**AC servo motor, 750 W: product brief**

**Who and why**
- Our customer supplies feed and indexing axes to a large packaging machine manufacturer. It needs a flange-mounted AC servo motor for its existing drive.
- It renegotiates prices every year. The motor is mid-priced: cost matters, but a returned motor costs more than a cheap part saves.
- Volume: 60,000 a year.

**Performance**
- 750 W: 2.39 N m lasting up to 3000 rpm, 7.16 N m for 3 s, top speed 5000 rpm.
- Smooth at crawling speed.
- Shaft load: 245 N radial at mid shaft end, 98 N axial either way. Bearing life 20,000 h at 3000 rpm.

**Must fit**
- Flange 80 mm square; pilot 70 h7, 3 mm high; four M6 screws with washers on a 90 mm circle, fitted from behind. The machine plate is bored through.
- Shaft 16 h6, tip 35 mm from the flange face, at least 25 mm free for a hub; key 5 x 5 x 25; M5 end thread.
- Drive: three-phase 220 V, 5.1 A lasting, 15.3 A for 3 s.
- Position signal: serial RS-485, 17 bits a turn, 5 V. Turns are counted through power cuts on the drive's 3.6 V battery.
- Two flying leads with latching plugs of 4.2 mm pitch: 2 x 2 ways for power, 3 x 3 for position.

**Size and mass**
- At most 155 mm behind the flange face.
- Nothing more than 60 mm from the shaft axis, leads excepted.
- At most 3.5 kg.

**Environment**
- Body IP65; the shaft end may face oil.
- Up to 40 °C, no forced air.
- Leads withstand a 50 N pull.

**Maker**
- A motor builder that makes most of its own parts.
- Largest blanking press 45 t. No clean room.

The designer's answer:

**What the shaft and the drive ask for**

The drive fixes the motor constant: 2.39 N m / 5.1 A = 0.47 N m/A. The load fixes the bearings. With bearing centres 13 and 102.5 mm behind the flange face, 245 N at mid shaft end puts 245 x 120 / 89.5 = 329 N on the front bearing and 84 N on the rear.

**Twelve short coils and ten poles**

A four-pole motor with distributed coils is the familiar layout. Its end turns span a quarter of the slot circle, about 44 mm at 28 mm radius. A coil wound on one tooth crosses over in a half circle of about 14 mm. Over a 50 mm stack that saves roughly 60 mm of wire a turn, and the coil ends stay short. I take twelve teeth with one coil each.

Twelve teeth suit eight or ten poles. Eight give a winding factor of 0.866 and cogging that repeats every 15 degrees. Ten give 0.933 and 6 degrees. Two magnet rows staggered by half that period, 3 degrees, cancel the main cogging wave and cost under 1% of torque. Ten poles win.

At about 0.39 mWb a pole, an estimate to be tested, four coils of 32 turns in series link 128 x 0.933 x 0.39 = 46.6 mWb. The constant is then 1.5 x 5 x 0.0466 x 1.41 = 0.49 N m/A. At 5000 rpm the line voltage is 0.49 x 524 / 1.73 = 148 V, which leaves the 220 V drive room to push current.

**A whole stator ring, and the lane it costs**

Separate tooth segments could be wound fuller, but each layer would have twelve joints to hold round. I keep each layer one punching, of 0.5 mm M400-50A electrical steel, 100 to a stack. Its cut edge is about 850 mm, so even one stroke would need 850 x 0.5 x 0.8 x 470 = 160 kN, or 16 t, well within the 45 t press.

A flat needle 2.3 mm wide winds through slot openings of 2.8 mm. The price is a lane of 2.85 mm between finished coils that holds no copper. A moulded wedge with a blade then shuts the slot and parts the coils. Polyester film lines the slots, and glass-filled nylon insulators cover the stack ends.

The wire is 0.9 mm. A phase has 0.47 ohm cold and 0.62 at 100 °C, so copper loss is 3 x 5.1² x 0.62 = 48 W. I estimate 15 W in the iron at 3000 rpm and 35 W at 5000.

**Getting the heat out through a thin housing**

A die-cast housing 90 mm long would need about 1.5 degrees of draft, which thickens the wall by 2.4 mm at one end. A sawn 6061 extrusion has none. Its seats for stator and both shields are bored in one chucking, so they share an axis. The wall round the stator goes down to 1.5 mm beside the tie-screw holes, and to 1.4 mm at the four round corners, which must let the heads of the mounting screws pass.

The housing is shrunk onto the stack with 0.1 mm interference. At 180 °C its bore opens by 76 x 23.5e-6 x 160 = 0.29 mm, so the stack drops in. At 100 °C aluminium outgrows steel by 0.07 mm, which leaves 0.03 mm of grip. Even a wall of 1.4 mm all round would then press with 70,000 x 0.03 / 76 x 1.4 / 38 = 1.02 MPa and, at a friction of 0.15, hold 1.02 x 11,900 x 0.15 x 0.038 = 69 N m. A 3 mm dowel in a notch clocks the stack and backs up the fit. Should tolerances use up the grip, it alone takes 7.16 / 0.0375 = 191 N, or 27 MPa of shear across its 7.07 mm². Being round, it touches the notch's flat side only along a line, and would dent it a little. Epoxy potting locks the winding and carries its heat to the housing.

The thin corners choose the alloy. Cold, the interference stretches the housing by 0.1 / 76, on average 92 MPa. The pull is the same all round, and the thick ears make it that of an even 3 mm wall, so the corners carry about 92 x 3 / 1.4 = 197 MPa. 6063-T6 may yield at 170 MPa, 6061-T6 holds to 240. A housing with corners 0.3 mm thin comes to about 92 x 2.8 / 1.1 = 234 MPa, which leaves little. A slightly tighter fit makes such corners yield, but they still pull with 240 x 1.1 = 264 N per mm of stack. Warming to 100 °C takes 70,000 x 0.07 / 76 x 2.8 = 181 N of that, and the 83 N left is more than the 1.02 x 38 = 39 N behind the 69 N m.

**Keeping magnets on at 5000 rpm**

Twenty crowned N48SH magnets are glued between small ribs on the rotor core. Each 4.8 g magnet pulls outward with 0.0048 x 524² x 0.019 = 25 N, and carries 7.16 / (0.01735 x 20) = 21 N of peak torque. On 245 mm² of glue, each is about 0.1 MPa. A 0.15 mm glass band backs up the glue and leaves a 0.5 mm running gap to the 42 mm bore.

**Shaft and bearings**

The C45 shaft steps up from 16 mm to a 19 mm seal track and then a 20 mm journal, so the 6204 front bearing passes over the track. Peak torque on the 13 mm left beside the keyway gives 7160 / 431 = 17 MPa. Bending at the keyway's inner end adds 245 x 10.5 / 216 = 12 MPa. Together, √(12² + 3 x 17²) = 32 MPa, or 96 if the notch triples it; C45 bears about 250 in fatigue.

The front bearing locates the shaft both ways, between shoulder and circlip inside, ledge and retainer outside. The shield stops 0.2 mm short of the nominal outer ring, so the retainer clamps the ring and not the casting. The rear 6202 slides in its seat against a wave washer. With 98 N outward and 100 N of preload, the front bearing's equivalent load is 0.56 x 329 + 2 x 198 = 580 N. At a 12.7 kN rating that gives (12.7 / 0.58)³ = 10,500 million turns, or 58,000 h at 3000 rpm.

**Position without a clean room**

An open disc and reading head would be shorter, but we would have to align them in clean air. I buy a closed encoder, 35 mm across, on its own bearings. A screw draws it onto a 1:10 taper, and a leaf spring stops its body from turning while giving to run-out.

**Sealing and leads**

A nitrile lip seal sits in its own cover, so it can be changed from the front. Its lip runs at 19 x π x 5000 / 60 = 5 m/s. Above 4 m/s its track should have 55 HRC; the shaft's hardening isn't specified yet. Shields and covers seal on 1.5 mm O-rings, squeezed by 0.3 mm.

Each lead enters under a moulded PBT cap. A flat gasket seals the cap, a grommet seals the lead, and a hexagonal ferrule in a pocket takes pull and twist. The phase cores drop through a window to a connection ring behind the coils, and the earth core goes to a bare spot face.

**Processes at 60,000 a year**

Shields, seal cover and encoder cover are die-cast A380, machined only where they fit, seal or take screws. Sheets, retainer and balance plates are stamped. The 2.5 mm retainer needs most: 350 x 2.5 x 0.8 x 410 = 287 kN, or 29 t. Insulators, caps and plug hood are moulded with about 1 degree of draft. Bearings, seals, magnets, encoder and plugs are bought.

**Building and mending it**

The stack is bonded, lined, wound, wedged and soldered to its ring before it enters the housing. The phase cores are soldered on, the stator is potted and the power cap closed. The front bearing is clamped in its shield on the bench, away from the magnets. Then the rotor goes in on a fixture, and four M4 x 100 screws tie the shields together. The encoder goes on after that, and its zero is stored before its cover is closed.

In service, the seal and encoder can be changed; a new encoder needs its zero stored again. A failed winding means a new housing and stator.

**Check against the brief**

- Lasting torque: to be tested; the estimated flux gives 0.49 against 0.47 N m/A. Iron drag takes 15 / 314 = 0.05 of the 0.11 N m to spare, seal and bearing friction take more, and warm magnets weaken. The warm flux must be worked out before release; a longer stack would make up a shortfall. Peak torque is to be tested, as saturation eats into it.
- Top speed: to be tested; the estimated flux gives 148 V of 220, before the winding's own drop.
- Smooth running: to be tested.
- Shaft loads: met on stress. A 98 N inward push can exceed the preload, about 70 N after tolerances; the shaft then shifts by the front bearing's play. That stays open: the washer must give 98 / 0.7 = 140 N, or the customer must agree to the shift.
- Bearing life: met by calculation, 58,000 h. Grease and seal life are to be tested.
- Flange, pilot, shaft, key and thread: met, with 29 mm of free shaft. The seal cover stands 2 mm beyond the pilot, into the bored plate.
- M6 screws: shown to fit only at nominal size, with 10 mm socket heads, and the washer must be laid in first. The heads clear the housing's round corners by 45 - 39.4 - 5 = 0.6 mm, all used up by the 0.3 mm of play in the hole and a tolerance of 0.3 mm on the extrusion's corners. That tolerance must shrink, to make room for errors in the holes' places and for knurled heads, up to 10.22 mm. Corners at 39.8 mm would leave 0.2 mm, less than the play alone.
- Drive, signal and plugs: met on ratings, with 17 bits by RS-485 at 5 V and turns kept on the battery. The protocol is yet to be matched to the drive. The power contacts are rated 9 A lasting, so 15.3 A relies on the 3 s limit.
- Length: met, 138.3 mm. Reach from the axis: met, 53.7 mm at the flange corners and the power cap.
- Mass: met, about 2.8 kg.
- IP65 and oil: to be tested. The plugs are not sealed.
- Heat at 40 °C: to be tested, with about 63 W at the rated point, plus seal and bearing friction. There is no temperature sensor; the drive must work it out from current.
- 50 N lead pull: to be tested.
- Price: not costed.

One more weak spot is balancing. A plate hole filled flush holds only 9.8 mm³ of putty, about 0.02 g at 2 g/cm³, so nearly every rotor will need putty standing proud. The plates must get wider holes or more thickness.

design.py (build123d, millimetres) builds the pieces and their assembly, and ends with product, the parts list, where each made piece names the folder of its shop programs. Its other words: bodies: what moves as one, the first standing still; joins: how the copies of a body hold; joints: a tree, each at 0 in the pose drawn; flexible: thin and springy; cables: drawn only; order: each copy with the way it comes from, and how far; show: about six seconds of the product at work; stands: false if it is held, hung or bolted down; mounted: what a wall, door or bench holds; in_place: wound, tied or threaded where it sits; yearly: how many are made in a year; spec: the ratings, loads, sizes and flows of such a product; drives: what moves each axis; tools: tool points with their payload. Part 1 of 2:

FILE: design.py
"""AC servo motor, 80 mm frame, 750 W, with oil seal, absolute encoder and flying leads.

The motor's pieces are built about z: z = 0 is the flange face, z grows toward the encoder, y is up.
"""
import math

from build123d import *


# Mounting face: the 80 mm servo frame, with pilot 70 h7 and four M6 screws on a 90 circle
FRAME, FLANGE_T, FLANGE_R = 80, 8, 7
MOUNT_PCD, MOUNT_D, MOUNT_SINK_D = 90, 6.6, 7.2
PILOT_D, PILOT_H = 70, 3
MOUNT_RELIEF_D = 12.5  # room behind the flange for an ISO 7089 M6 washer

# Stations behind the flange face
HOUSING_Z, SHIELD_Z = 14, 104
COVER_Z, END_Z = 112, 138.3
STACK_Z, STACK_L = 32, 50
STACK_END = STACK_Z + STACK_L

# Fits, on diameter, and allowances
SLIP, PRESS, PLATE_PRESS, BEARING_PRESS = 0.04, 0.03, 0.05, 0.01
SHRINK = 0.1  # the housing goes over the stator at 180 C; 0.03 is left at 100 C, which holds about 70 N m
LEAD_IN = 0.5
CAST_STOCK = 0.5
DRAFT_OUT, DRAFT_IN, DRAFT_MOULD = 1.5, 2.5, 1
PITCH = {2.5: 0.45, 3: 0.5, 4: 0.7, 5: 0.8}
TAP_DRILL = {2.5: 2.05, 3: 2.5, 4: 3.3, 5: 4.2}
CLEAR = {2.5: 2.9, 3: 3.4, 4: 4.5}

# Body section: four flats, relieved at the corners for the mounting screws
FLAT_W, FLAT_R, BARREL_D, BARREL_R = 51, 2.5, 78.8, 1.5  # 10 mm screw heads clear the barrel by 0.6
EAR_A, EAR_B = 21.5, 35.8
TIE_AT = [(i * EAR_A, j * EAR_B) for j in (1, -1) for i in (1, -1)]
COVER_SCREW_AT = [(y, x) for x, y in TIE_AT]
TIE_SEAT_Z, TIE_L, TIE_THREAD, TIE_DRILL, TIE_NOTCH_R = 107, 100, 8.5, 10.5, 4
EXTRUDED_BORE, REAR_BORE, SPIGOT_L, REAR_SPIGOT_L = 71, 72, 6, 5
CORD, GROOVE_W, GROOVE_DEPTH = 1.5, 2.15, 1.2  # O-ring grooves

# Bearings 6204 and 6202, greased and sealed on both sides (2RS): bore, outside, width, and the two diameters where the rings meet
FRONT_BEARING, REAR_BEARING = (20, 47, 14, 28.6, 29.2), (15, 35, 11, 21.4, 22)
FRONT_BEARING_Z, REAR_BEARING_Z = 6, 97
RETAINER_Z = FRONT_BEARING_Z + FRONT_BEARING[2]
WAVE_Z = REAR_BEARING_Z + REAR_BEARING[2]
WAVE_D, WAVE_BORE, WAVE_T, WAVE_GAP, WAVES = 34.6, 28, 0.4, 2, 4
FLOAT, CREEP_RING_Z = 0.02, 104  # the rear outer ring slides in its seat, where an O-ring keeps it from creeping round
RETAINER_T, RETAINER_D, RETAINER_BORE, RETAINER_PCD, RETAINER_LUG = 2.5, 54, 41, 56, 10
RETAINER_ANGLES, RETAINER_SINK_D, RETAINER_THREAD, RETAINER_DRILL = (30, 150, 270), 6.8, 8.5, 10.5
FRONT_END = RETAINER_Z - 0.2  # the shield stops short of the narrowest outer ring of ISO 492, so that the retainer nips every ring

# Cored pockets in the shields: inner and outer radius, floor
FRONT_POCKET, REAR_POCKET = (27, 35, 4), (21, 32.8, 109)
RIB_T, RIB_ANGLES, POCKET_R, BOSS_D, CAST_R = 2, range(30, 360, 60), 1.6, 6, 0.6

# Core pins in the front shield's ears and corners
EAR_CORE_D, TIE_CORE_D, MOUNT_CORE_D = 5, 2.9, 5.2

# Seal cover, with a lip seal 19 x 30 x 7, form AS of DIN 3760
SEAL_COVER_D, SEAL_RIM_T, SEAL_BOSS_D, SEAL_BOSS_H, SEAL_MOUTH_D = 63.8, 2.5, 50, 5, 27.5
RECESS_D = 64.2
SEAL_PCD, SEAL_ANGLES, SEAL_HEAD_D, SEAL_SINK_D = 57, (90, 210, 330), 4.7, 5
SEAL_HUB_D, SEAL_HUB_L, SEAL_THREAD, SEAL_DRILL = 38, 4.5, 6.5, 8
SEAL_BORE, SEAL_D, SEAL_W, SEAL_Z = 19, 30, 7, -4

# Shaft: output end 16 h6 with a DIN 6885 keyway and an M5 tapped centre
SHAFT_D, SHAFT_OUT = 16, 35
SHAFT_STEP_Z = -SEAL_BOSS_H - 1  # a hub stops on this shoulder, 1 clear of the seal cover
KEY_W, KEY_L, KEY_DEPTH, KEY_END_Z, KEY_LEAN = 5, 25, 3, -7, 10
KEYWAY_W = KEY_W - PRESS  # P9
END_THREAD, END_SINK_D = 5, 5.6
END_THREAD_L, END_DRILL_L = 15, 19
JOURNAL_Z, CLIP_GROOVE_D, CLIP_T, RELIEF_W, RELIEF_DEPTH = 3, 19, 1.2, 1.3, 0.2
COLLAR_D, CORE_SEAT_D, NECK_D, TAIL_D = 27, 24, 20, 11
CORE_SEAT_END, TAIL_Z, CORE_KEY_FLOOR = 85, 109, 10.3
# Encoder end: the 9 mm, 1:10 taper of built-in encoders, tapped M4
STUB_D, STUB_TAPER, STUB_Z, STUB_END = 9, 1 / 10, 113, 123
STUB_THREAD, STUB_SINK_D, STUB_THREAD_L, STUB_DRILL_L = 4, 4.6, 10, 13

# Rotor: two rows of ten crowned magnets, staggered against cogging
SHEET, PUNCH_R = 0.5, 0.25
SHEETS = round(STACK_L / SHEET)
POLES, STAGGER, CORE_D, CORE_RIB = 10, 3, 34.7, (0.9, 0.6)
MAGNET_T, MAGNET_EDGE, MAGNET_ARC, MAGNET_L = 3, 1.2, 32.6, 24.8
ROTOR_D = 41
PLATE_D, PLATE_T, PLATE_HOLE_D, PLATE_PCD = 39, 2, 2.5, 31.5

# Stator: one punching a layer, with twelve open slots that are lined with film and wound by a flat needle, 2.3 wide
TEETH, STATOR_D, STATOR_BORE = 12, 76, 42
TOOTH_W, TOOTH_ROOT, TOOTH_END = 5.6, 22.1, 34
SLOT_FLOOR, SLOT_OPENING, SLOT_R = 34.3, 2.8, 0.5
CORE_GAP = 0.04  # glue line on the shaft; the rotor stack is centred while it cures
# A dowel in the housing's wall, under the label, runs in a notch behind one tooth: it clocks the stack and backs up the shrink fit
DOWEL_D, DOWEL_L, DOWEL_ANGLE, DOWEL_Z, DOWEL_TIP_R, NOTCH_PLAY = 3, 4, 165, 38, 37, 0.1
TOOTH_ANGLES = [(k - 0.5) * 360 / TEETH for k in range(TEETH)]  # from straight up
SLOT_ANGLES = [k * 360 / TEETH for k in range(TEETH)]
LINER_T, LINER_CUFF = 0.25, 1.5
INSULATOR_D, INSULATOR_BORE, INSULATOR_T, INSULATOR_RIM, FINGER_W = 71.4, 42.2, 1.1, (1.2, 1.8), 7
GATE_FLAT, GATE_PAD_W = 0.5, 8  # on the insulator's rim, so that the gate's vestige stays clear of the housing's bore
FINGERS = [(TOOTH_ROOT - 0.45, 0.9, 5), (TOOTH_END + 0.65, 1.3, 7.5)]  # middle, thickness, height
WEDGE_T, WEDGE_BLADE, WEDGE_PLAY = 0.8, 1.1, 0.05

# Coil: 32 turns in four layers, each layer in the valleys of the one below. The needle keeps a lane of 2.85 between two finished coils
WIRE, ENAMEL, WIRE_PITCH = 0.9, 0.02, 0.95
LAYERS = [(0, 11, 1), (9.5, 9, -1), (3, 8, 1), (9.5, 4, -1)]  # first place along the tooth in pitches, turns, way
CROSSOVER_RISE = (0, 0.9, 1.2, 2.2, 2.3, 3.2, 3.5)  # of the rear end turns: the first layer, the step to the second, the second, and so on

# Connection ring in its carrier
RING_Z, RING_D, RING_BORE, BOARD_T, PIN_HOLE, PIN_OUT = 94, 69.5, 43, 1.6, 1.2, 0.4
PHASE_R, PHASE_ANGLES, PHASE_HOLE = 33.2, {"U": 100, "V": 90, "W": 80}, 1.3
PEG_R, PEG_ANGLE, PEG_D = 30.3, 266, 2
CARRIER_D, CARRIER_T, CARRIER_WALL, CARRIER_FOOT, CARRIER_RIM_H = 71.7, 1.4, 1, 1.5, 3.5
CARRIER_KEY_ANGLES, CARRIER_KEY_ARC, CARRIER_KEY_L = (30, 150, 270), 18.2, 3
CARRIER_NOTCH_R, CARRIER_NOTCH_ARC, FUNNEL_D = 32.1, 30, 2.2
COIL_WINDOW, COIL_WINDOW_R = (7.4, 5), 31.4

# Epoxy potting: its two end faces, and its level in the housing's window
POTTING_Z, POTTING_END, POTTING_LEVEL = 23.3, 98.2, 39

# Encoder cover
COVER_D, COVER_BORE, COVER_WALL, COVER_R, COVER_FLANGE_T, COVER_DRAFT = 69, 64, 2.5, 4, 3, 2
COVER_SPIGOT_L, COVER_SPIGOT_BORE, TAIL_HOLE_D = 5, 56, 14

# Built-in encoder of the 35 mm class, with its leaf spring for two M3 screws on a 46 circle
ENCODER_D, ENCODER_Z, ENCODER_END = 35, 114.5, 134.5
ENCODER_SHAFT_D, ENCODER_SCREW_Z = 14, 128
LEAF_T, LEAF_W, LEAF_Z, LEAF_PCD, LEAF_ANGLES = 0.3, 7, 113.7, 46, (30, 210)
LEAF_THREAD, LEAF_DRILL = 7.5, 9
SOCKET_Y, SOCKET_Z = 13.5, 130.5
BOARD_PLUG, BOARD_PLUG_PITCH = (8.8, 5.7, 2.9), 1.25  # JST GH, six ways

# Lead outlets: x across, y inward along the lead, z up from the seat
OUTLET_W, OUTLET_H, OUTLET_AXIS = 24, 12.5, 6
OUTLET_WALL, OUTLET_ROOF, OUTLET_SKIRT = 2, 1.6, 0.8
POWER_OUTLET_Z, POWER_OUTLET_L = 69, 33
ENCODER_OUTLET_Z, ENCODER_OUTLET_L, PAD_Y, PAD_W = 125.3, 24, 37.5, 25
OUTLET_SCREW_X, OUTLET_SEAT, OUTLET_HEAD_D, OUTLET_COLUMN_D, BONDED_SEAL = 7.5, 5, 6.8, 8.8, (6.4, 1)
GASKET_T, GASKET_SQUEEZED, GASKET_RIM, GASKET_SILL = 2, 1.55, 3, 5
CABLE_D, CORE_WIRE_D, SIGNAL_WIRE_D = 6.4, 1.6, 0.9
GROMMET_D, GROMMET_NOSE, GROMMET_FLANGE_W, GROMMET_END = 9, 1.5, 13, 4
FERRULE_Y, FERRULE_L, FERRULE_AF, BULKHEAD_T = 5.6, 3, 8, 1.2
WINDOW_W, WINDOW_Z, WINDOW_R, TAPE_T = 9.4, (82.4, 92.6), 3, 0.3
EARTH_Z, LUG_T, TOOTHED_WASHER_T = 95.4, 0.8, 0.6
EARTH_SEAT_D, EARTH_SEAT_DEPTH = 7, 0.2  # spot face, kept bare of paint
WIRE_HOLE_D, WIRE_HOLE_X, BUSH_BORE, BUSH_HEAD_D, BUSH_HEAD_T, BUSH_L = 9.4, 3, 7.4, 10.3, 0.7, 7
LABEL, LABEL_Z = (50, 30, 0.2), 58

# Plugs of 4.2 mm pitch: x runs from the contacts to the lead, the latch is on -y
PLUG_PITCH, TOWER_W, TOWER_L, PLUG_L = 4.2, 3.3, 9, 10.3
HOOD_L, HOOD_WALL, HOOD_MOUTH, HOOD_NECK = 21.5, 1.5, (8.9, 8.5), (5.7, 5.5)  # half widths and heights
HOOD_FUNNEL = (-18, -9.5)
HOOD_SCREW_AT, HOOD_LOBE_D, HOOD_SEAT, HOOD_BOSS_H = [(-11.5, 6.5), (-3.5, -5.1)], 5.2, 2, 4.8
HOOD_WEBS = [(-17.5, 8.5), (-9.5, -5.5)]  # where each screw lobe blends into the side
HOOD_PILOT_D, HOOD_CLEAR_D, HOOD_HEAD_D, HOOD_GRIP, HOOD_FERRULE_X = 1.8, 2.4, 4.6, 2.2, -9.5


def polar(r, angle):
    return r * math.cos(math.radians(angle)), r * math.sin(math.radians(angle))


def turned(point, angle):
    return polar(math.hypot(*point), math.degrees(math.atan2(point[1], point[0])) + angle)


def lean(height, angle):
    return height * math.tan(math.radians(angle))


def outline(points, plane=Plane.XY, radius=0):
    """A closed polygon, with its corners rounded if a radius is given."""
    area = sum(a[0] * b[1] - b[0] * a[1] for a, b in zip(points, [*points[1:], points[0]]))
    with BuildSketch(plane) as sketch:
        Polygon(*(points if area > 0 else points[::-1]), align=None)
        if radius:
            fillet(sketch.vertices(), radius)
    return sketch.sketch


def section(points, radius=0):
    """Half a turned section, from points (r, z)."""
    return outline(points, Plane.XZ, radius)


def o_ring_groove(bore, z):
    """Points (r, z) of an O-ring groove about z, on a spigot that slips into that bore."""
    top, floor = (bore - SLIP) / 2, bore / 2 - GROOVE_DEPTH
    return [(top, z - GROOVE_W / 2), (floor, z - GROOVE_W / 2), (floor, z + GROOVE_W / 2), (top, z + GROOVE_W / 2)]


def tapped_hole(d, thread, drilled):
    """A blind tapped hole that runs from the origin toward -z."""
    r = TAP_DRILL[d] / 2
    with BuildPart() as hole:
        revolve(section([(0, 0), (d / 2, 0), (d / 2, -thread), (r, -thread), (r, -drilled), (0, -drilled - lean(r, 31))]), Axis.Z)
    return hole.part


def sector(inner, outer, angle, arc, z):
    """Part of a ring, so many degrees long about that angle."""
    with BuildSketch(Plane.XY.offset(z)) as sketch:
        Circle(outer)
        Circle(inner, mode=Mode.SUBTRACT)
        Polygon((0, 0), polar(2 * outer, angle - arc / 2), polar(2 * outer, angle + arc / 2), align=None, mode=Mode.INTERSECT)
    return sketch.sketch


def body_section(z):
    with BuildSketch(Plane.XY.offset(z)) as sketch:
        RectangleRounded(FRAME, FLAT_W, FLAT_R)
        RectangleRounded(FLAT_W, FRAME, FLAT_R)
        Circle(BARREL_D / 2)
        fillet([v for v in sketch.vertices() if abs(math.hypot(v.X, v.Y) - BARREL_D / 2) < 0.01], BARREL_R)
    return sketch.sketch


def drafted(prism, top, floor):
    """A pocket that narrows from its mouth, with its floor rounded."""
    with BuildPart() as pocket:
        add(prism)
        walls = [face for face in pocket.faces() if abs(face.normal_at().Z) < 0.5]
        draft(walls, Plane((0, 0, top), z_dir=(0, 0, floor - top)), DRAFT_IN)
        fillet(pocket.edges().filter_by_position(Axis.Z, floor - 0.01, floor + 0.01), CAST_R)
    return pocket.part


def cored_pockets(pocket, top, bosses):
    """Six drafted pockets between the ribs and screw bosses of a shield."""
    inner, outer, floor = pocket
    with BuildPart() as pockets:
        with BuildSketch(Plane.XY.offset(top)) as sketch:
            Circle(outer)
            Circle(inner, mode=Mode.SUBTRACT)
            for angle in RIB_ANGLES:
                Rectangle(FRAME, RIB_T, rotation=angle, align=(Align.MIN, Align.CENTER), mode=Mode.SUBTRACT)
            with Locations(*bosses):
                Circle(BOSS_D / 2, mode=Mode.SUBTRACT)
            fillet(sketch.vertices(), POCKET_R)
        extrude(amount=floor - top)
    return [drafted(solid, top, floor) for solid in pockets.solids()]


MOUNT_AT = [polar(MOUNT_PCD / 2, 45 + 90 * k) for k in range(4)]
SEAL_SCREW_AT = [polar(SEAL_PCD / 2, a) for a in SEAL_ANGLES]
RETAINER_SCREW_AT = [polar(RETAINER_PCD / 2, a) for a in RETAINER_ANGLES]
LEAF_SCREW_AT = [polar(LEAF_PCD / 2, a) for a in LEAF_ANGLES]
DOWEL = Plane((*polar(DOWEL_TIP_R, DOWEL_ANGLE), DOWEL_Z), z_dir=(*polar(1, DOWEL_ANGLE), 0))
SWING = 55  # radius that clears the corners of the flange

FRONT_GROOVE_Z, REAR_GROOVE_Z = HOUSING_Z + SPIGOT_L / 2, SHIELD_Z - REAR_SPIGOT_L / 2 + 0.2
COVER_GROOVE_Z, SEAL_GROOVE_Z = COVER_Z + COVER_SPIGOT_L / 2 - 0.2, SEAL_HUB_L / 2 - 0.1


# ---------------------------------------------------------------- frame

def front_shield_casting():
    face, back = -CAST_STOCK, FRONT_END + CAST_STOCK
    with BuildPart() as part:
        with BuildSketch(Plane.XY.offset(face)):
            RectangleRounded(FRAME, FRAME, FLANGE_R)
        extrude(amount=FLANGE_T - face, taper=DRAFT_OUT)
        extrude(body_section(face), HOUSING_Z + CAST_STOCK - face, taper=DRAFT_OUT)
        with BuildSketch(Plane.XY.offset(FLANGE_T)):
            with Locations(*MOUNT_AT):
                Circle(MOUNT_RELIEF_D / 2)
        extrude(amount=HOUSING_Z + CAST_STOCK - FLANGE_T, taper=-DRAFT_OUT, mode=Mode.SUBTRACT)
        with BuildSketch(Plane.XY.offset(HOUSING_Z)):
            Circle(STATOR_D / 2 + CAST_STOCK)
        extrude(amount=back - HOUSING_Z, taper=DRAFT_OUT)
        rim = -PILOT_H - CAST_STOCK
        revolve(section([(RECESS_D / 2 - 0.6, face), (RECESS_D / 2 - 0.3, rim), (PILOT_D / 2 + 0.3, rim), (PILOT_D / 2 + 0.6, face)]), Axis.Z)
        seat, hole, ledge = FRONT_BEARING[1] / 2, SEAL_HUB_D / 2, FRONT_BEARING_Z + CAST_STOCK
        revolve(section([(0, face), (hole - 0.7, face), (hole - 0.3, ledge), (seat - 0.9, ledge), (seat - 0.25, back), (0, back)]), Axis.Z, mode=Mode.SUBTRACT)
        add(cored_pockets(FRONT_POCKET, back, SEAL_SCREW_AT + RETAINER_SCREW_AT), mode=Mode.SUBTRACT)
        # cores that keep the ears and corners thin
        for d, places, depth in ((EAR_CORE_D, COVER_SCREW_AT, 11.5), (TIE_CORE_D, TIE_AT, 9)):
            with BuildSketch(Plane.XY.offset(HOUSING_Z + CAST_STOCK)):
                with Locations(*places):
                    Circle(d / 2)
            extrude(amount=-depth, taper=DRAFT_IN, mode=Mode.SUBTRACT)
        with BuildSketch(Plane.XY.offset(face)):
            with Locations(*MOUNT_AT):
                Circle(MOUNT_CORE_D / 2)
        extrude(amount=FLANGE_T - face, taper=-DRAFT_IN - 0.5, mode=Mode.SUBTRACT)
    return part.part


def make_front_shield():
    pilot, recess, hole = (PILOT_D - SLIP / 2) / 2, RECESS_D / 2, SEAL_HUB_D / 2
    seat, spigot, c = FRONT_BEARING[1] / 2, (STATOR_D - SLIP) / 2, LEAD_IN
    with BuildPart() as part:
        add(front_shield_casting())
        revolve(section([
            (SWING, 0), (pilot, 0), (pilot, c - PILOT_H), (pilot - c, -PILOT_H), (recess, -PILOT_H), (recess, 0), (hole + c, 0), (hole, c),
            (hole, FRONT_BEARING_Z), (seat, FRONT_BEARING_Z), (seat, FRONT_END - c), (seat + c, FRONT_END), (spigot - c, FRONT_END), (spigot, FRONT_END - c),
            *o_ring_groove(STATOR_D, FRONT_GROOVE_Z)[::-1], (spigot, HOUSING_Z), (SWING, HOUSING_Z)]), Axis.Z, mode=Mode.INTERSECT)
        with Locations(Plane.XY.reverse()):
            with Locations(*MOUNT_AT):
                CounterSinkHole(MOUNT_D / 2, MOUNT_SINK_D / 2, counter_sink_angle=90)
        # all tapped holes are blind, so that none passes a seal by
        with Locations(*[(x, y, FRONT_END) for x, y in RETAINER_SCREW_AT]):
            add(tapped_hole(3, RETAINER_THREAD, RETAINER_DRILL), mode=Mode.SUBTRACT)
        with Locations(*[Pos(x, y) * Rot(180, 0, 0) for x, y in SEAL_SCREW_AT]):
            add(tapped_hole(2.5, SEAL_THREAD, SEAL_DRILL), mode=Mode.SUBTRACT)
        with Locations(*[(x, y, HOUSING_Z) for x, y in TIE_AT]):
            add(tapped_hole(4, TIE_THREAD, TIE_DRILL), mode=Mode.SUBTRACT)
    return part.part


def seal_cover_casting():
    rim, boss, hub, bore, mouth = SEAL_COVER_D / 2, SEAL_BOSS_D / 2, SEAL_HUB_D / 2, SEAL_D / 2, SEAL_MOUTH_D / 2
    back, end, ledge = CAST_STOCK, SEAL_HUB_L + CAST_STOCK, SEAL_Z + CAST_STOCK
    with BuildPart() as part:
        with BuildSketch(Plane.XZ) as sketch:
            Polygon((mouth - 0.3, -SEAL_BOSS_H), (boss - 0.3, -SEAL_BOSS_H), (boss, -SEAL_RIM_T), (rim - 0.15, -SEAL_RIM_T), (rim, back),
                    (hub + 4.4, back), (hub + 4, -SEAL_RIM_T), (hub + 1, -SEAL_RIM_T), (hub + 0.3, end), (bore - 0.25, end), (bore - 0.75, ledge), (mouth - 0.45, ledge), align=None)
            fillet([v for v in sketch.vertices() if abs(v.Y + SEAL_RIM_T) < 0.01 and v.X < boss - 1], 0.8)
            fillet([v for v in sketch.vertices() if abs(v.X - boss) < 0.01], CAST_R)
            fillet([v for v in sketch.vertices() if abs(v.Y + SEAL_BOSS_H) < 0.01 and v.X > boss - 1], 0.5)
        revolve(axis=Axis.Z)
    return part.part


def make_seal_cover():
    hub, bore, mouth, c = (SEAL_HUB_D - SLIP) / 2, SEAL_D / 2, SEAL_MOUTH_D / 2, LEAD_IN
    with BuildPart() as part:
        add(seal_cover_casting())
        revolve(section([
            (mouth, -SEAL_BOSS_H - 1), (SWING, -SEAL_BOSS_H - 1), (SWING, 0),
            (hub, 0), *o_ring_groove(SEAL_HUB_D, SEAL_GROOVE_Z), (hub, SEAL_HUB_L - c),
            (hub - c, SEAL_HUB_L), (bore + c, SEAL_HUB_L), (bore, SEAL_HUB_L - c), (bore, SEAL_Z), (mouth, SEAL_Z)]), Axis.Z, mode=Mode.INTERSECT)
        with Locations(*[Pos(x, y, -SEAL_RIM_T) * Rot(180, 0, 0) for x, y in SEAL_SCREW_AT]):
            CounterSinkHole(CLEAR[2.5] / 2, SEAL_SINK_D / 2, SEAL_RIM_T, counter_sink_angle=90)
    return part.part


POWER_SCREW_Z = POWER_OUTLET_Z + POWER_OUTLET_L / 2
HOUSING_TAPS = [(2.5, -OUTLET_SCREW_X, POWER_SCREW_Z), (2.5, OUTLET_SCREW_X, POWER_SCREW_Z), (3, 0, EARTH_Z)]


def make_housing():
    front, rear, c = STATOR_D / 2, REAR_BORE / 2, LEAD_IN
    top = Plane((0, FRAME / 2, 0), x_dir=(1, 0, 0), z_dir=(0, 1, 0))
    with BuildPart() as part:
        extrude(body_section(HOUSING_Z), SHIELD_Z - HOUSING_Z)
        revolve(section([(0, HOUSING_Z), (front + c, HOUSING_Z), (front, HOUSING_Z + c), (front, STACK_END), (rear, STACK_END),
                         (rear, SHIELD_Z - c), (rear + c, SHIELD_Z), (0, SHIELD_Z)]), Axis.Z, mode=Mode.SUBTRACT)
        with Locations(*TIE_AT):
            Hole(CLEAR[4] / 2, SHIELD_Z)
        with BuildSketch(top):
            with Locations((0, -sum(WINDOW_Z) / 2)):
                RectangleRounded(WINDOW_W, WINDOW_Z[1] - WINDOW_Z[0], WINDOW_R)
            for d, x, z in HOUSING_TAPS:
                with Locations((x, -z)):
                    Circle(d / 2)
        extrude(amount=-FRAME / 8, mode=Mode.SUBTRACT)
        with BuildSketch(top):
            with Locations((0, -EARTH_Z)):
                Circle(EARTH_SEAT_D / 2)
        extrude(amount=-EARTH_SEAT_DEPTH, mode=Mode.SUBTRACT)
        with BuildSketch(DOWEL):
            Circle((DOWEL_D - PRESS) / 2)
        extrude(amount=2 * DOWEL_L, mode=Mode.SUBTRACT)
    return part.part


def rear_shield_casting():
    face, back, front = SHIELD_Z - CAST_STOCK, COVER_Z + CAST_STOCK, SHIELD_Z - REAR_SPIGOT_L - CAST_STOCK
    with BuildPart() as part:
        extrude(body_section(face), back - face, taper=DRAFT_OUT)
        with BuildSketch(Plane.XY.offset(TIE_SEAT_Z)):
            with GridLocations(2 * (EAR_A - TIE_NOTCH_R + 10), 2 * (EAR_B - TIE_NOTCH_R + 8), 2, 2):
                RectangleRounded(20, 20, TIE_NOTCH_R)
        extrude(amount=back - TIE_SEAT_Z, taper=-DRAFT_IN, mode=Mode.SUBTRACT)
        with BuildSketch(Plane.XY.offset(face)):
            Circle(REAR_BORE / 2 + CAST_STOCK)
        extrude(amount=front - face, taper=DRAFT_OUT)
        rim = COVER_Z + COVER_SPIGOT_L + CAST_STOCK
        revolve(section([(COVER_SPIGOT_BORE / 2 - 0.65, back), (COVER_SPIGOT_BORE / 2 - 0.25, rim), (COVER_BORE / 2 + 0.3, rim), (COVER_BORE / 2 + 0.6, back)]), Axis.Z)
        seat, hole, floor = REAR_BEARING[1] / 2, TAIL_HOLE_D / 2, WAVE_Z + WAVE_GAP - CAST_STOCK
        revolve(section([(0, front), (seat - 0.25, front), (seat - 0.85, floor), (hole + 0.3, floor), (hole, back), (0, back)]), Axis.Z, mode=Mode.SUBTRACT)
        add(cored_pockets(REAR_POCKET, front, LEAF_SCREW_AT), mode=Mode.SUBTRACT)
    return part.part


def make_rear_shield():
    spigot, seat, ring, base = (REAR_BORE - SLIP) / 2, (REAR_BEARING[1] + FLOAT) / 2, (COVER_BORE - SLIP) / 2, COVER_SPIGOT_BORE / 2
    front, floor, rim, c = SHIELD_Z - REAR_SPIGOT_L, WAVE_Z + WAVE_GAP, COVER_Z + COVER_SPIGOT_L, LEAD_IN
    with BuildPart() as part:
        add(rear_shield_casting())
        revolve(section([
            (SWING, SHIELD_Z), (spigot, SHIELD_Z), *o_ring_groove(REAR_BORE, REAR_GROOVE_Z)[::-1], (spigot, front + c), (spigot - c, front), (seat + c, front), (seat, front + c),
            (seat, floor), (1, floor), (1, COVER_Z), (base, COVER_Z), (base, rim - c), (base + c, rim), (ring - c, rim), (ring, rim - c),
            *o_ring_groove(COVER_BORE, COVER_GROOVE_Z)[::-1], (ring, COVER_Z), (SWING, COVER_Z)]), Axis.Z, mode=Mode.INTERSECT)
        with Locations((0, 0, CREEP_RING_Z)):
            Cylinder(REAR_BEARING[1] / 2 + GROOVE_DEPTH, GROOVE_W, mode=Mode.SUBTRACT)
        for d, places in ((CLEAR[4], TIE_AT), (3, COVER_SCREW_AT)):
            with Locations(*places):
                Hole(d / 2, COVER_Z)
        with Locations(*[(x, y, COVER_Z) for x, y in LEAF_SCREW_AT]):
            add(tapped_hole(3, LEAF_THREAD, LEAF_DRILL), mode=Mode.SUBTRACT)
    return part.part


def encoder_cover_casting():
    mouth = COVER_Z - CAST_STOCK
    with BuildPart() as part:
        with BuildSketch(Plane.XY.offset(mouth)):
            Circle(COVER_D / 2)
        extrude(amount=END_Z - mouth, taper=COVER_DRAFT)
        fillet(part.edges().sort_by(Axis.Z)[-1], COVER_R)
        with BuildSketch(Plane.XY.offset(mouth)):
            RectangleRounded(FRAME - 0.5, FLAT_W - 0.5, FLAT_R)
        extrude(amount=COVER_FLANGE_T + CAST_STOCK, taper=COVER_DRAFT)
        with BuildSketch(Plane.XY.offset(mouth)):
            RectangleRounded(PAD_W + 2, PAD_Y + 1.2, 1.5, align=(Align.CENTER, Align.MIN))
        extrude(amount=END_Z - mouth, taper=COVER_DRAFT)
        flange = COVER_Z + COVER_FLANGE_T
        fillet([e for e in part.edges().filter_by_position(Axis.Z, flange - 0.01, flange + 0.01) if e.geom_type == GeomType.CIRCLE and e.radius > COVER_D / 3], CAST_R)
        with BuildPart(mode=Mode.SUBTRACT) as room:
            with BuildSketch(Plane.XY.offset(mouth)):
                Circle(COVER_BORE / 2 - 0.3)
            extrude(amount=END_Z - COVER_WALL - mouth, taper=COVER_DRAFT)
            fillet(room.edges().sort_by(Axis.Z)[-1], COVER_R - COVER_WALL)
    return part.part


COVER_BORE_Z = COVER_Z + COVER_SPIGOT_L + 0.3
COVER_TAPS = [(0, ENCODER_OUTLET_Z + side * OUTLET_SCREW_X) for side in (-1, 1)]


def make_encoder_cover():
    bore, c = COVER_BORE / 2, LEAD_IN
    pad = Plane((0, PAD_Y, 0), x_dir=(1, 0, 0), z_dir=(0, 1, 0))
    with BuildPart() as part:
        add(encoder_cover_casting())
        revolve(section([(0, COVER_Z - 1), (SWING, COVER_Z - 1), (SWING, COVER_Z), (bore + c, COVER_Z), (bore, COVER_Z + c), (bore, COVER_BORE_Z), (0, COVER_BORE_Z)]), Axis.Z, mode=Mode.SUBTRACT)
        split(bisect_by=pad, keep=Keep.BOTTOM)
        with Locations(*COVER_SCREW_AT):
            Hole(CLEAR[3] / 2, END_Z)
        with BuildSketch(pad):
            with Locations((WIRE_HOLE_X, -ENCODER_OUTLET_Z)):
                Circle(WIRE_HOLE_D / 2)
            with Locations(*[(x, -z) for x, z in COVER_TAPS]):
                Circle(2.5 / 2)
        extrude(amount=-FRAME / 8, mode=Mode.SUBTRACT)
    return part.part


def make_retainer():
    with BuildPart() as part:
        with BuildSketch() as sketch:
            Circle(RETAINER_D / 2)
            with Locations(*RETAINER_SCREW_AT):
                Circle(RETAINER_LUG / 2)
            fillet([v for v in sketch.vertices() if abs(math.hypot(v.X, v.Y) - RETAINER_D / 2) < 0.01 and min(math.dist((v.X, v.Y), p) for p in RETAINER_SCREW_AT) < RETAINER_LUG], 3)
            Circle(RETAINER_BORE / 2, mode=Mode.SUBTRACT)
        extrude(amount=RETAINER_T)
        with Locations(*[(x, y, RETAINER_T) for x, y in RETAINER_SCREW_AT]):
            CounterSinkHole(CLEAR[3] / 2, RETAINER_SINK_D / 2, counter_sink_angle=90)
    return part.part


def make_rating_label():
    with BuildPart() as part:
        with BuildSketch():
            RectangleRounded(LABEL[0], LABEL[1], 2)
        extrude(amount=LABEL[2])
    return part.part


# ---------------------------------------------------------------- rotor

# The shaft's steps: diameter, start, end, and whether the step is ground
SHAFT_STEPS = [
    (SHAFT_D, -SHAFT_OUT, SHAFT_STEP_Z, True),
    (SEAL_BORE, SHAFT_STEP_Z, JOURNAL_Z, True),
    (FRONT_BEARING[0] + BEARING_PRESS, JOURNAL_Z, RETAINER_Z, True),
    (COLLAR_D, RETAINER_Z, STACK_Z - PLATE_T, False),
    (CORE_SEAT_D + PLATE_PRESS, STACK_Z - PLATE_T, CORE_SEAT_END, True),
    (NECK_D, CORE_SEAT_END, REAR_BEARING_Z, False),
    (REAR_BEARING[0] + BEARING_PRESS, REAR_BEARING_Z, TAIL_Z, True),
    (TAIL_D, TAIL_Z, STUB_Z, False),
    (STUB_D, STUB_Z, STUB_END, True),
]
# Grooves: floor diameter and start; the first takes the circlip, the others are grinding reliefs
SHAFT_GROOVES = [(CLIP_GROOVE_D, FRONT_BEARING_Z - RELIEF_W), (FRONT_BEARING[0] - 2 * RELIEF_DEPTH, RETAINER_Z - RELIEF_W),
                 (REAR_BEARING[0] - 2 * RELIEF_DEPTH, REAR_BEARING_Z)]
SHAFT_CHAMFER, JOURNAL_CONE = 0.4, 1
# Keyways: floor above the axis, centre of the round end, open end
KEYWAYS = [(SHAFT_D / 2 - KEY_DEPTH, KEY_END_Z - KEY_W / 2, -SHAFT_OUT), (CORE_KEY_FLOOR, STACK_Z + 0.6, CORE_SEAT_END)]


def stub_radius(z):
    return (STUB_D - STUB_TAPER * (z - STUB_Z)) / 2


def shaft_profile(stock=0):
    """Points (r, z) from tip to tail, with a chamfer at each step's free end and stock on the ground steps."""
    points, c = [], SHAFT_CHAMFER
    for d, start, end, ground in SHAFT_STEPS:
        r, extra = d / 2, stock * ground
        if start == JOURNAL_Z:
            points += [(r + extra, start + JOURNAL_CONE)]
        else:
            points += [(r - c, start), (r + extra, start + c + extra)] if start <= RETAINER_Z else [(r + extra, start)]
        if start == STUB_Z:
            r = stub_radius(end - c)
        points += [(r + extra, end - c - extra), (r - c, end)] if end > RETAINER_Z else [(r + extra, end)]
    return points


def make_shaft():
    with BuildPart() as part:
        revolve(section([(0, -SHAFT_OUT), *shaft_profile(), (0, STUB_END)]), Axis.Z)
        for d, z in SHAFT_GROOVES:
            revolve(section([(d / 2, z), (COLLAR_D, z), (COLLAR_D, z + RELIEF_W), (d / 2, z + RELIEF_W)]), Axis.Z, mode=Mode.SUBTRACT)
        for floor, closed, mouth in KEYWAYS:
            with BuildSketch(Plane((0, floor, 0), x_dir=(0, 0, 1), z_dir=(0, 1, 0))):
                with Locations(((closed + mouth) / 2, 0)):
                    SlotCenterToCenter(abs(mouth - closed), KEYWAY_W)
            extrude(amount=KEY_W, mode=Mode.SUBTRACT)
        with Locations((0, 0, STUB_END)):
            add(tapped_hole(STUB_THREAD, STUB_THREAD_L, STUB_DRILL_L), mode=Mode.SUBTRACT)
            CounterSinkHole(STUB_THREAD / 2, STUB_SINK_D / 2, STUB_THREAD, counter_sink_angle=60)
        with Locations(Pos(0, 0, -SHAFT_OUT) * Rot(180, 0, 0)):
            add(tapped_hole(END_THREAD, END_THREAD_L, END_DRILL_L), mode=Mode.SUBTRACT)
            CounterSinkHole(END_THREAD / 2, END_SINK_D / 2, END_THREAD, counter_sink_angle=60)
    return part.part


def make_key():
    """DIN 6885 form AB: one end square, one round."""
    with BuildPart() as part:
        with BuildSketch(Plane((0, SHAFT_D / 2 - KEY_DEPTH, KEY_END_Z - KEY_W / 2), x_dir=(0, 0, 1), z_dir=(0, 1, 0))):
            Circle(KEY_W / 2)
            Rectangle(KEY_L - KEY_W / 2, KEY_W, align=(Align.MAX, Align.CENTER))
        extrude(amount=KEY_W)
        chamfer(part.faces().sort_by(Axis.Y)[-1].edges(), 0.25)
    return part.part


def make_rotor_lamination():
    """The poles lie half the stagger off the key, so the second row is the same lamination turned over."""
    with BuildPart() as part:
        with BuildSketch():
            Circle(CORE_D / 2)
            with PolarLocations(CORE_D / 2, POLES, 90 + 180 / POLES + STAGGER / 2):
                RectangleRounded(2 * CORE_RIB[1], CORE_RIB[0], PUNCH_R)
            Circle((CORE_SEAT_D + PLATE_PRESS) / 2 + CORE_GAP, mode=Mode.SUBTRACT)
            with Locations((0, CORE_KEY_FLOOR + 0.2)):
                RectangleRounded(KEYWAY_W - 0.1, 3, 0.3, align=(Align.CENTER, Align.MIN))
        extrude(amount=SHEET)
    return part.part


def make_magnet():
    r, half = CORE_D / 2, MAGNET_ARC / 2
    with BuildPart() as part:
        with BuildSketch():
            with BuildLine():
                inner = ThreePointArc(polar(r, 90 + half), (0, r), polar(r, 90 - half))
                crown = ThreePointArc(polar(r + MAGNET_EDGE, 90 - half), (0, r + MAGNET_T), polar(r + MAGNET_EDGE, 90 + half))
                Line(inner @ 1, crown @ 0)
                Line(crown @ 1, inner @ 0)
            make_face()
        extrude(amount=MAGNET_L, dir=(0, 0, 1))
    return part.part


def tube(bore, outside, length):
    with BuildPart() as part:
        with BuildSketch():
            Circle(outside / 2)
            Circle(bore / 2, mode=Mode.SUBTRACT)
        extrude(amount=length)
    return part.part


def make_magnet_band():
    return tube(CORE_D + 2 * MAGNET_T, ROTOR_D, STACK_L)


PLATE_HOLES = [polar(PLATE_PCD / 2, k * 360 / POLES) for k in range(POLES)]


def make_balance_plate():
    """The ring of holes takes balancing putty."""
    with BuildPart() as part:
        Cylinder(PLATE_D / 2, PLATE_T, align=(Align.CENTER, Align.CENTER, Align.MIN))
        with Locations(Rot(180, 0, 0)):
            CounterSinkHole(CORE_SEAT_D / 2, CORE_SEAT_D / 2 + LEAD_IN, counter_sink_angle=90)
        with Locations(*PLATE_HOLES):
            Hole(PLATE_HOLE_D / 2)
    return part.part


# ---------------------------------------------------------------- stator

def slot_side():
    """One side of the slot that lies along +y: from its opening, under the tooth's tip, along the flank and round to the floor."""
    sin, cos = math.sin(math.pi / TEETH), math.cos(math.pi / TEETH)
    on_tooth = [(-(TOOTH_ROOT * sin - SLOT_OPENING / 2) / cos, TOOTH_ROOT), (-TOOTH_W / 2, TOOTH_ROOT), (-TOOTH_W / 2, TOOTH_END), (-(SLOT_FLOOR - TOOTH_END * cos) / sin, TOOTH_END)]
    return [turned(point, -180 / TEETH) for point in on_tooth]


def slot_outline():
    side = [(SLOT_OPENING / 2, STATOR_BORE / 2 - 1), *slot_side()]
    with BuildSketch() as sketch:
        add(outline(side + [(-x, y) for x, y in side[::-1]]))
        fillet([v for v in sketch.vertices() if abs(v.X) > SLOT_OPENING / 2 + 0.01], SLOT_R)
        fillet([v for v in sketch.vertices() if abs(v.X) < SLOT_OPENING / 2 + 0.01], PUNCH_R)
    return sketch.sketch


def slotted_ring(bore, outside):
    with BuildSketch() as sketch:
        Circle(outside / 2)
        Circle(bore / 2, mode=Mode.SUBTRACT)
        with PolarLocations(0, TEETH):
            add(slot_outline(), mode=Mode.SUBTRACT)
    return sketch.sketch


def make_stator_lamination():
    with BuildPart() as part:
        with BuildSketch():
            add(slotted_ring(STATOR_BORE, STATOR_D + SHRINK))
            with PolarLocations(DOWEL_TIP_R - NOTCH_PLAY, 1, DOWEL_ANGLE):
                RectangleRounded(DOWEL_L, DOWEL_D + NOTCH_PLAY, PUNCH_R, align=(Align.MIN, Align.CENTER), mode=Mode.SUBTRACT)
        extrude(amount=SHEET)
    return part.part


LINER_L, LINER_LIP = STACK_L + 2 * LINER_CUFF, 0.1
WEDGE_L = LINER_L - 0.5


def make_slot_liner():
    """Film folded to the slot, about the middle of the stack. Its lips cover the tooth tips up to the opening."""
    with BuildPart() as part:
        with BuildSketch() as sketch:
            add(slot_outline())
            offset(sketch.sketch, -LINER_T, mode=Mode.SUBTRACT)
            with Locations((0, STATOR_BORE / 2 - 2)):
                Rectangle(SLOT_OPENING + 2 * LINER_LIP, 5, align=(Align.CENTER, Align.MIN), mode=Mode.SUBTRACT)
        extrude(amount=LINER_L / 2, both=True)
    return part.part


def on_slot(x, y):
    """A point of the tooth beside the slot that lies along +y, x from the tooth's middle."""
    return turned((-x, y), -180 / TEETH)


WEDGE_FLANK, WEDGE_FOOT = TOOTH_W / 2 + LINER_T + 3 * WEDGE_PLAY, TOOTH_ROOT + LINER_T + WEDGE_PLAY
WEDGE_EDGE = on_slot(WEDGE_FLANK, WEDGE_FOOT + WEDGE_T)


def make_slot_wedge():
    """Pushed in after winding: its head laps both lips of the liner and shuts the slot, and its blade parts the two coils."""
    slope, tip, half = math.tan(math.pi / TEETH), SLOT_FLOOR - LINER_T - 2 * WEDGE_PLAY, WEDGE_L / 2
    (x0, y0), (x1, y1), root = on_slot(WEDGE_FLANK, WEDGE_FOOT), WEDGE_EDGE, WEDGE_BLADE / 2
    side = [(root, y0 + (x0 - root) * slope), (x0, y0), (x1, y1), (root, y1 + (x1 - root) * slope), (root - lean(tip - y1, DRAFT_MOULD / 2), tip)]
    end = [(y0, half), (y1, half), (tip, half - lean(tip - y1, DRAFT_MOULD))]
    with BuildPart() as part:
        extrude(outline(side + [(-x, y) for x, y in side[::-1]]), half, both=True)
        extrude(outline(end + [(y, -z) for y, z in end[::-1]], Plane.YZ), TOOTH_W, both=True, mode=Mode.INTERSECT)
    return part.part


def tooth_saddle():
    """On the tooth that lies along +y: a hollow round that the wire is drawn over, between two fingers."""
    (inner, *_), (outer, *_) = FINGERS
    with BuildPart() as part:
        with BuildSketch(Plane.XZ.offset(-outer)):
            with Locations((0, INSULATOR_T)):
                Circle(TOOTH_W / 2)
                Rectangle(2 * TOOTH_W, TOOTH_W, align=(Align.CENTER, Align.MAX), mode=Mode.SUBTRACT)
        extrude(amount=outer - inner)
        for y, thickness, height in FINGERS:
            with BuildSketch(Plane.XY.offset(INSULATOR_T)):
                with Locations((0, y)):
                    Rectangle(FINGER_W, thickness)
            extrude(amount=height, taper=DRAFT_MOULD)
    return part.part


def make_end_insulator():
    """One lies on each end of the stack, located by the cuffs of the liners."""
    with BuildPart() as part:
        extrude(slotted_ring(INSULATOR_BORE, INSULATOR_D), INSULATOR_T)
        with BuildSketch(Plane.XY.offset(INSULATOR_T)):
            Circle(INSULATOR_D / 2)
            Circle(INSULATOR_D / 2 - INSULATOR_RIM[0], mode=Mode.SUBTRACT)
            # behind the gate flat, the rim is filled out to the slot's floor
            with Locations((0, SLOT_FLOOR)):
                Rectangle(GATE_PAD_W, INSULATOR_RIM[0] / 2, align=(Align.CENTER, Align.MIN))
        extrude(amount=INSULATOR_RIM[1])
        split(bisect_by=Plane.XZ.offset(GATE_FLAT - INSULATOR_D / 2))
        with PolarLocations(0, TEETH, TOOTH_ANGLES[0]):
            add(tooth_saddle())
        with BuildPart(mode=Mode.PRIVATE) as hollow:
            with BuildSketch(Plane.XZ.offset(-TOOTH_END + 0.3)):
                SlotCenterToCenter(2 * INSULATOR_T, TOOTH_W - 2 * INSULATOR_T, rotation=90)
            extrude(amount=TOOTH_END - TOOTH_ROOT - 0.6)
        with PolarLocations(0, TEETH, TOOTH_ANGLES[0]):
            add(hollow.part, mode=Mode.SUBTRACT)
    return part.part


def coil_legs():
    """The straight legs of the wire in the order wound, (x, y, z at the front, z at the rear), about the middle of the stack."""
    x0, y0 = TOOTH_W / 2 + LINER_T + WIRE_PITCH / 2, TOOTH_END - LINER_T - (LAYERS[0][1] - 0.5) * WIRE_PITCH
    turns = [(layer, first + way * k) for layer, (first, count, way) in enumerate(LAYERS) for k in range(count)]
    half, pin, nested = STACK_L / 2 + INSULATOR_T, RING_Z + BOARD_T + PIN_OUT - STACK_Z - STACK_L / 2, WIRE_PITCH * math.sqrt(3) / 2
    rear = [pin, *(half + CROSSOVER_RISE[a[0] + b[0]] for a, b in zip(turns, turns[1:])), pin]
    return [(side * (x0 + layer * nested), y0 + place * WIRE_PITCH, -half, rear[n + (side > 0)]) for n, (layer, place) in enumerate(turns) for side in (-1, 1)]


def make_coil():
    legs = coil_legs()
    with BuildPart() as part:
        with BuildLine() as wire:
            for n, (x, y, front, rear) in enumerate(legs):
                start, end = (front, rear) if n % 2 else (rear, front)
                Line((x, y, start), (x, y, end))
                if n + 1 < len(legs):
                    TangentArc((x, y, end), (*legs[n + 1][:2], end), tangent=(0, 0, math.copysign(1, end)))
        with BuildSketch(Plane((*legs[0][:2], legs[0][3]))):
            Ellipse(WIRE / 2 + ENAMEL, WIRE / 2 + ENAMEL)
        sweep(path=wire.wire())
    return part.part


COIL_STARTS = [turned(coil_legs()[0][:2], a) for a in TOOTH_ANGLES]
COIL_ENDS = [turned(coil_legs()[-1][:2], a) for a in TOOTH_ANGLES]
PHASE_AT = {phase: polar(PHASE_R, a) for phase, a in PHASE_ANGLES.items()}
PEG_AT = polar(PEG_R, PEG_ANGLE)
CARRIER_Z = STACK_END + INSULATOR_T + FINGERS[1][2]


def make_connection_ring():
    with BuildPart() as part:
        with BuildSketch():
            Circle(RING_D / 2)
            Circle(RING_BORE / 2, mode=Mode.SUBTRACT)
            with Locations(*COIL_STARTS, *COIL_ENDS):
                Circle(PIN_HOLE / 2, mode=Mode.SUBTRACT)
            with Locations(*PHASE_AT.values()):
                Circle(PHASE_HOLE / 2, mode=Mode.SUBTRACT)
            with Locations(PEG_AT):
                Circle(PEG_D / 2, mode=Mode.SUBTRACT)
        extrude(amount=BOARD_T)
    return part.part


def make_ring_carrier():
    """Stands on the rear insulator's fingers, keyed between them. Funnels lead the coil ends into the ring; the rim centres the ring and screens it from the housing."""
    r, floor, top = CARRIER_D / 2, RING_Z - CARRIER_T, RING_Z + CARRIER_RIM_H
    foot, key_end, slant = r - CARRIER_FOOT, CARRIER_Z - CARRIER_KEY_L, lean(CARRIER_RIM_H, DRAFT_MOULD)
    with BuildPart() as part:
        revolve(section([(RING_BORE / 2, floor), (foot, floor), (foot + 1.5 * slant, key_end), (r - 2 * slant, key_end), (r, RING_Z), (r - slant, top),
                         (r - CARRIER_WALL + slant, top), (r - CARRIER_WALL, RING_Z), (RING_BORE / 2, RING_Z)]), Axis.Z)
        for angle in CARRIER_KEY_ANGLES:
            extrude(sector(foot - 1, r + 1, angle + 60, 120 - CARRIER_KEY_ARC, key_end), CARRIER_KEY_L, mode=Mode.SUBTRACT)
        # notch for the phase cores, and windows over the coils, which also pass the resin
        extrude(sector(CARRIER_NOTCH_R, r + 1, PHASE_ANGLES["V"], CARRIER_NOTCH_ARC, CARRIER_Z), RING_Z - CARRIER_Z, mode=Mode.SUBTRACT)
        with BuildSketch(Plane.XY.offset(floor)):
            with PolarLocations(COIL_WINDOW_R, TEETH, 90 + TOOTH_ANGLES[0]):
                SlotOverall(*COIL_WINDOW, rotation=90)
        extrude(amount=CARRIER_T, mode=Mode.SUBTRACT)
        with Locations(*[(x, y, floor) for x, y in COIL_STARTS + COIL_ENDS]):
            Cone(FUNNEL_D / 2, PIN_HOLE / 2, CARRIER_T, align=(Align.CENTER, Align.CENTER, Align.MIN), mode=Mode.SUBTRACT)
        with BuildSketch(Plane.XY.offset(RING_Z)):
            with Locations(PEG_AT):
                Circle(PEG_D / 2 - 0.1)
        extrude(amount=BOARD_T + PIN_OUT, taper=DRAFT_MOULD)
    return part.part


# Where the phase cores leave the jacket, from its middle
PHASE_CORES = {"U": (-1.6, -0.6), "V": (0, -1.2), "W": (1.6, -0.6)}
JACKET_END = FERRULE_Y + FERRULE_L

def phase_run(name):
    """A phase core's way from the end of the jacket, down through the window, to its hole in the ring."""
    x, y = PHASE_CORES[name]
    start, window = (x, FRAME / 2 + OUTLET_AXIS + y, POWER_OUTLET_Z + JACKET_END), (1.3 * x, POTTING_LEVEL, WINDOW_Z[0] + 4.8)
    return Edge.make_spline([Vector(p) for p in (start, window, (*PHASE_AT[name], RING_Z))], [Vector(0, 0, 1), Vector(0.35 * x, -0.45, 1)])


def coil_rooms():
    """The twelve coils as plain bodies."""
    legs, wire = coil_legs(), WIRE / 2 + ENAMEL + 0.1
    front, rear = STACK_Z - INSULATOR_T, STACK_END + INSULATOR_T + CROSSOVER_RISE[-1]
    widest, knee = min(((abs(x) + wire, y - wire) for x, y, *_ in legs), key=lambda p: (-p[0], p[1]))
    with BuildPart() as part:
        for y, half in ((TOOTH_ROOT, TOOTH_W / 2 + 1.6), (knee, widest), (TOOTH_END, widest)):
            with BuildSketch(Plane.XZ.offset(-y)):
                with Locations((0, (front + rear) / 2)):
                    SlotCenterToCenter(rear - front, 2 * half, rotation=90)
        loft(ruled=True)
    return [Rot(0, 0, angle) * part.part for angle in TOOTH_ANGLES]


FLIP = Rot(0, 180, 0)
INSULATOR_PLACES = [Pos(0, 0, STACK_Z) * FLIP, Pos(0, 0, STACK_END)]


def make_front_potting():
    """Cast round a mandrel in the stator's bore."""
    bore, wall, rim, cuff = STATOR_BORE / 2, STATOR_D / 2, INSULATOR_D / 2, STACK_Z - LINER_CUFF
    with BuildPart() as part:
        revolve(section([(bore, POTTING_Z), (wall, POTTING_Z), (wall, STACK_Z), (rim, STACK_Z), (rim, cuff), (bore, cuff)]), Axis.Z)
        add(coil_rooms(), mode=Mode.SUBTRACT)
        add(INSULATOR_PLACES[0] * make_end_insulator(), mode=Mode.SUBTRACT)
    return part.part


def make_rear_potting():
    """Cast in the same shot, after the phase cores are soldered: it buries the ring and all its joints, and fills the window."""
    bore, wall, rim, cuff = STATOR_BORE / 2, REAR_BORE / 2, (CARRIER_D - CARRIER_WALL) / 2, STACK_END + LINER_CUFF
    top = RING_Z + CARRIER_RIM_H
    with BuildPart() as part:
        revolve(section([(bore, cuff), (wall, cuff), (wall, RING_Z - CARRIER_T), (rim, RING_Z - CARRIER_T), (rim, top), (wall, top), (wall, POTTING_END), (bore, POTTING_END)]), Axis.Z)
        with BuildSketch(Plane.XZ.offset(-POTTING_LEVEL)):
            with Locations((0, sum(WINDOW_Z) / 2)):
                RectangleRounded(WINDOW_W - 2 * TAPE_T, WINDOW_Z[1] - WINDOW_Z[0] - 2 * TAPE_T, WINDOW_R - TAPE_T)
        extrude(amount=POTTING_LEVEL - wall + 1)
        add(coil_rooms(), mode=Mode.SUBTRACT)
        add([INSULATOR_PLACES[1] * make_end_insulator(), make_ring_carrier()], mode=Mode.SUBTRACT)
        revolve(section([(RING_BORE / 2, RING_Z), (rim, RING_Z), (rim, RING_Z + BOARD_T), (RING_BORE / 2, RING_Z + BOARD_T)]), Axis.Z, mode=Mode.SUBTRACT)
        with BuildSketch(Plane.XY.offset(cuff)):
            with Locations(*COIL_STARTS, *COIL_ENDS):
                Circle(FUNNEL_D / 2 + 0.05)
        extrude(amount=RING_Z + BOARD_T + PIN_OUT - cuff, mode=Mode.SUBTRACT)
        for run in map(phase_run, PHASE_CORES):
            with BuildSketch(Plane(run @ 0, z_dir=run % 0)):
                Circle(CORE_WIRE_D / 2 + 0.1)
            sweep(path=run, mode=Mode.SUBTRACT)
    return part.solids().sort_by(SortBy.VOLUME)[-1]


# ---------------------------------------------------------------- encoder

def make_encoder_body():
    """Closed and aligned by its maker, on two bearings of its own. The leaf spring holds it against turning, and gives to the shaft's run-out and growth."""
    r, ring, toe = ENCODER_D / 2, ENCODER_D / 2 - 1, (LEAF_PCD + LEAF_W) / 2
    with BuildPart() as part:
        revolve(section([(ENCODER_SHAFT_D / 2 + SLIP, ENCODER_Z), (r, ENCODER_Z), (r, ENCODER_END - 1), (r - 1, ENCODER_END), (ENCODER_SHAFT_D / 2 + SLIP, ENCODER_END)]), Axis.Z)
        with Locations((0, SOCKET_Y, SOCKET_Z)):
            Box(BOARD_PLUG[0] - PRESS, r, BOARD_PLUG[2], align=(Align.CENTER, Align.MIN, Align.CENTER), mode=Mode.SUBTRACT)
        # the spring: a ring, riveted to the body at two pads, with two feet across them
        with BuildSketch(Plane.XY.offset(LEAF_Z)):
            Circle(ring)
            Circle(ring - 4, mode=Mode.SUBTRACT)
        extrude(amount=LEAF_T)
        with BuildSketch(Plane.XY.offset(LEAF_Z)):
            with PolarLocations(ring - 2, 2, LEAF_ANGLES[0] + 90):
                Circle(1.8)
        extrude(amount=ENCODER_Z - LEAF_Z)
        foot = [(ring - 2, LEAF_Z), (r + 1, LEAF_Z), (r + 1, COVER_Z), (toe, COVER_Z), (toe, COVER_Z + LEAF_T), (r + 1 + LEAF_T, COVER_Z + LEAF_T),
                (r + 1 + LEAF_T, LEAF_Z + LEAF_T), (ring - 2, LEAF_Z + LEAF_T)]
        for angle in LEAF_ANGLES:
            extrude(outline(foot, Plane.XZ.rotated((0, 0, angle))), LEAF_W / 2, both=True)
        with Locations(*LEAF_SCREW_AT):
            Hole(CLEAR[3] / 2, LEAF_Z)
    return part.part


def make_encoder_shaft():
    """Hollow, and drawn onto the motor's taper by the centre screw."""
    r, mouth, floor, end, head = ENCODER_SHAFT_D / 2, STUB_Z + 1, STUB_END + 1, ENCODER_END - LEAD_IN, 3.8
    with BuildPart() as part:
        revolve(section([(stub_radius(mouth) + 0.3, mouth), (r, mouth), (r, end), (head, end), (head, ENCODER_SCREW_Z), (CLEAR[4] / 2, ENCODER_SCREW_Z), (CLEAR[4] / 2, floor),
                         (stub_radius(floor), floor), (stub_radius(mouth + 0.3), mouth + 0.3)]), Axis.Z)
    return part.part


def make_board_plug():
    with BuildPart() as part:
        Box(*BOARD_PLUG, align=(Align.CENTER, Align.MIN, Align.CENTER))
        with Locations(Plane.XZ.offset(-BOARD_PLUG[1])):
            with GridLocations(BOARD_PLUG_PITCH, 0, 6, 1):
                Box(1, 1.2, 4, mode=Mode.SUBTRACT)
    return part.part


# ---------------------------------------------------------------- outlets and plugs

def arch(width, top, foot, y, flare=0):
    """A round-topped doorway across the lead, at y."""
    r = width / 2
    with BuildSketch(Plane.XZ.offset(-y)) as sketch:
        with BuildLine():
            ThreePointArc((r, top - r), (0, top), (-r, top - r))
            Polyline((-r, top - r), (-r - flare, foot), (r + flare, foot), (r, top - r))
        make_face()
    return sketch.sketch


def outlet_room(length):
    """The hollow of an outlet, less its screw columns and the two bulkheads and two cheeks that trap the ferrule."""
    depth = OUTLET_H - OUTLET_ROOF - GASKET_SQUEEZED
    with BuildPart() as room:
        with BuildSketch(Plane.XY.offset(GASKET_SQUEEZED)):
            with Locations((0, length / 2)):
                Rectangle(OUTLET_W - 2 * OUTLET_WALL, length - 2 * OUTLET_WALL)
        extrude(amount=depth, taper=DRAFT_MOULD)
        with BuildSketch(Plane.XY.offset(GASKET_SQUEEZED)):
            with Locations((0, length / 2)):
                with GridLocations(2 * OUTLET_SCREW_X + 1, 0, 2, 1):
                    SlotOverall(OUTLET_COLUMN_D + 1, OUTLET_COLUMN_D)
                with GridLocations(OUTLET_W - 3, 0, 2, 1):
                    Rectangle(5, OUTLET_COLUMN_D)
        extrude(amount=depth, taper=-DRAFT_MOULD * 0.6, mode=Mode.SUBTRACT)
        with BuildPart(mode=Mode.SUBTRACT):
            with BuildSketch(Plane.XY.offset(GASKET_SQUEEZED)):
                with Locations((0, FERRULE_Y + FERRULE_L / 2)):
                    with GridLocations(0, FERRULE_L + BULKHEAD_T + 0.5, 1, 2):
                        Rectangle(OUTLET_W, BULKHEAD_T)
                    with GridLocations(FERRULE_AF + BULKHEAD_T + 0.25, 0, 2, 1):
                        Rectangle(BULKHEAD_T, FERRULE_L + BULKHEAD_T)
            extrude(amount=depth, taper=-DRAFT_MOULD * 0.6)
            extrude(arch(CABLE_D + 0.2, OUTLET_AXIS + CABLE_D / 2 + 0.1, 0, 0, 0.15), length, dir=(0, 1, 0), mode=Mode.SUBTRACT)
    return room.part


def outlet_notch():
    with BuildPart() as notch:
        extrude(arch(GROMMET_D - 0.2, OUTLET_AXIS + GROMMET_D / 2 - 0.1, 0, 0, 0.2), OUTLET_WALL + 0.5, dir=(0, 1, 0))
    return notch.part
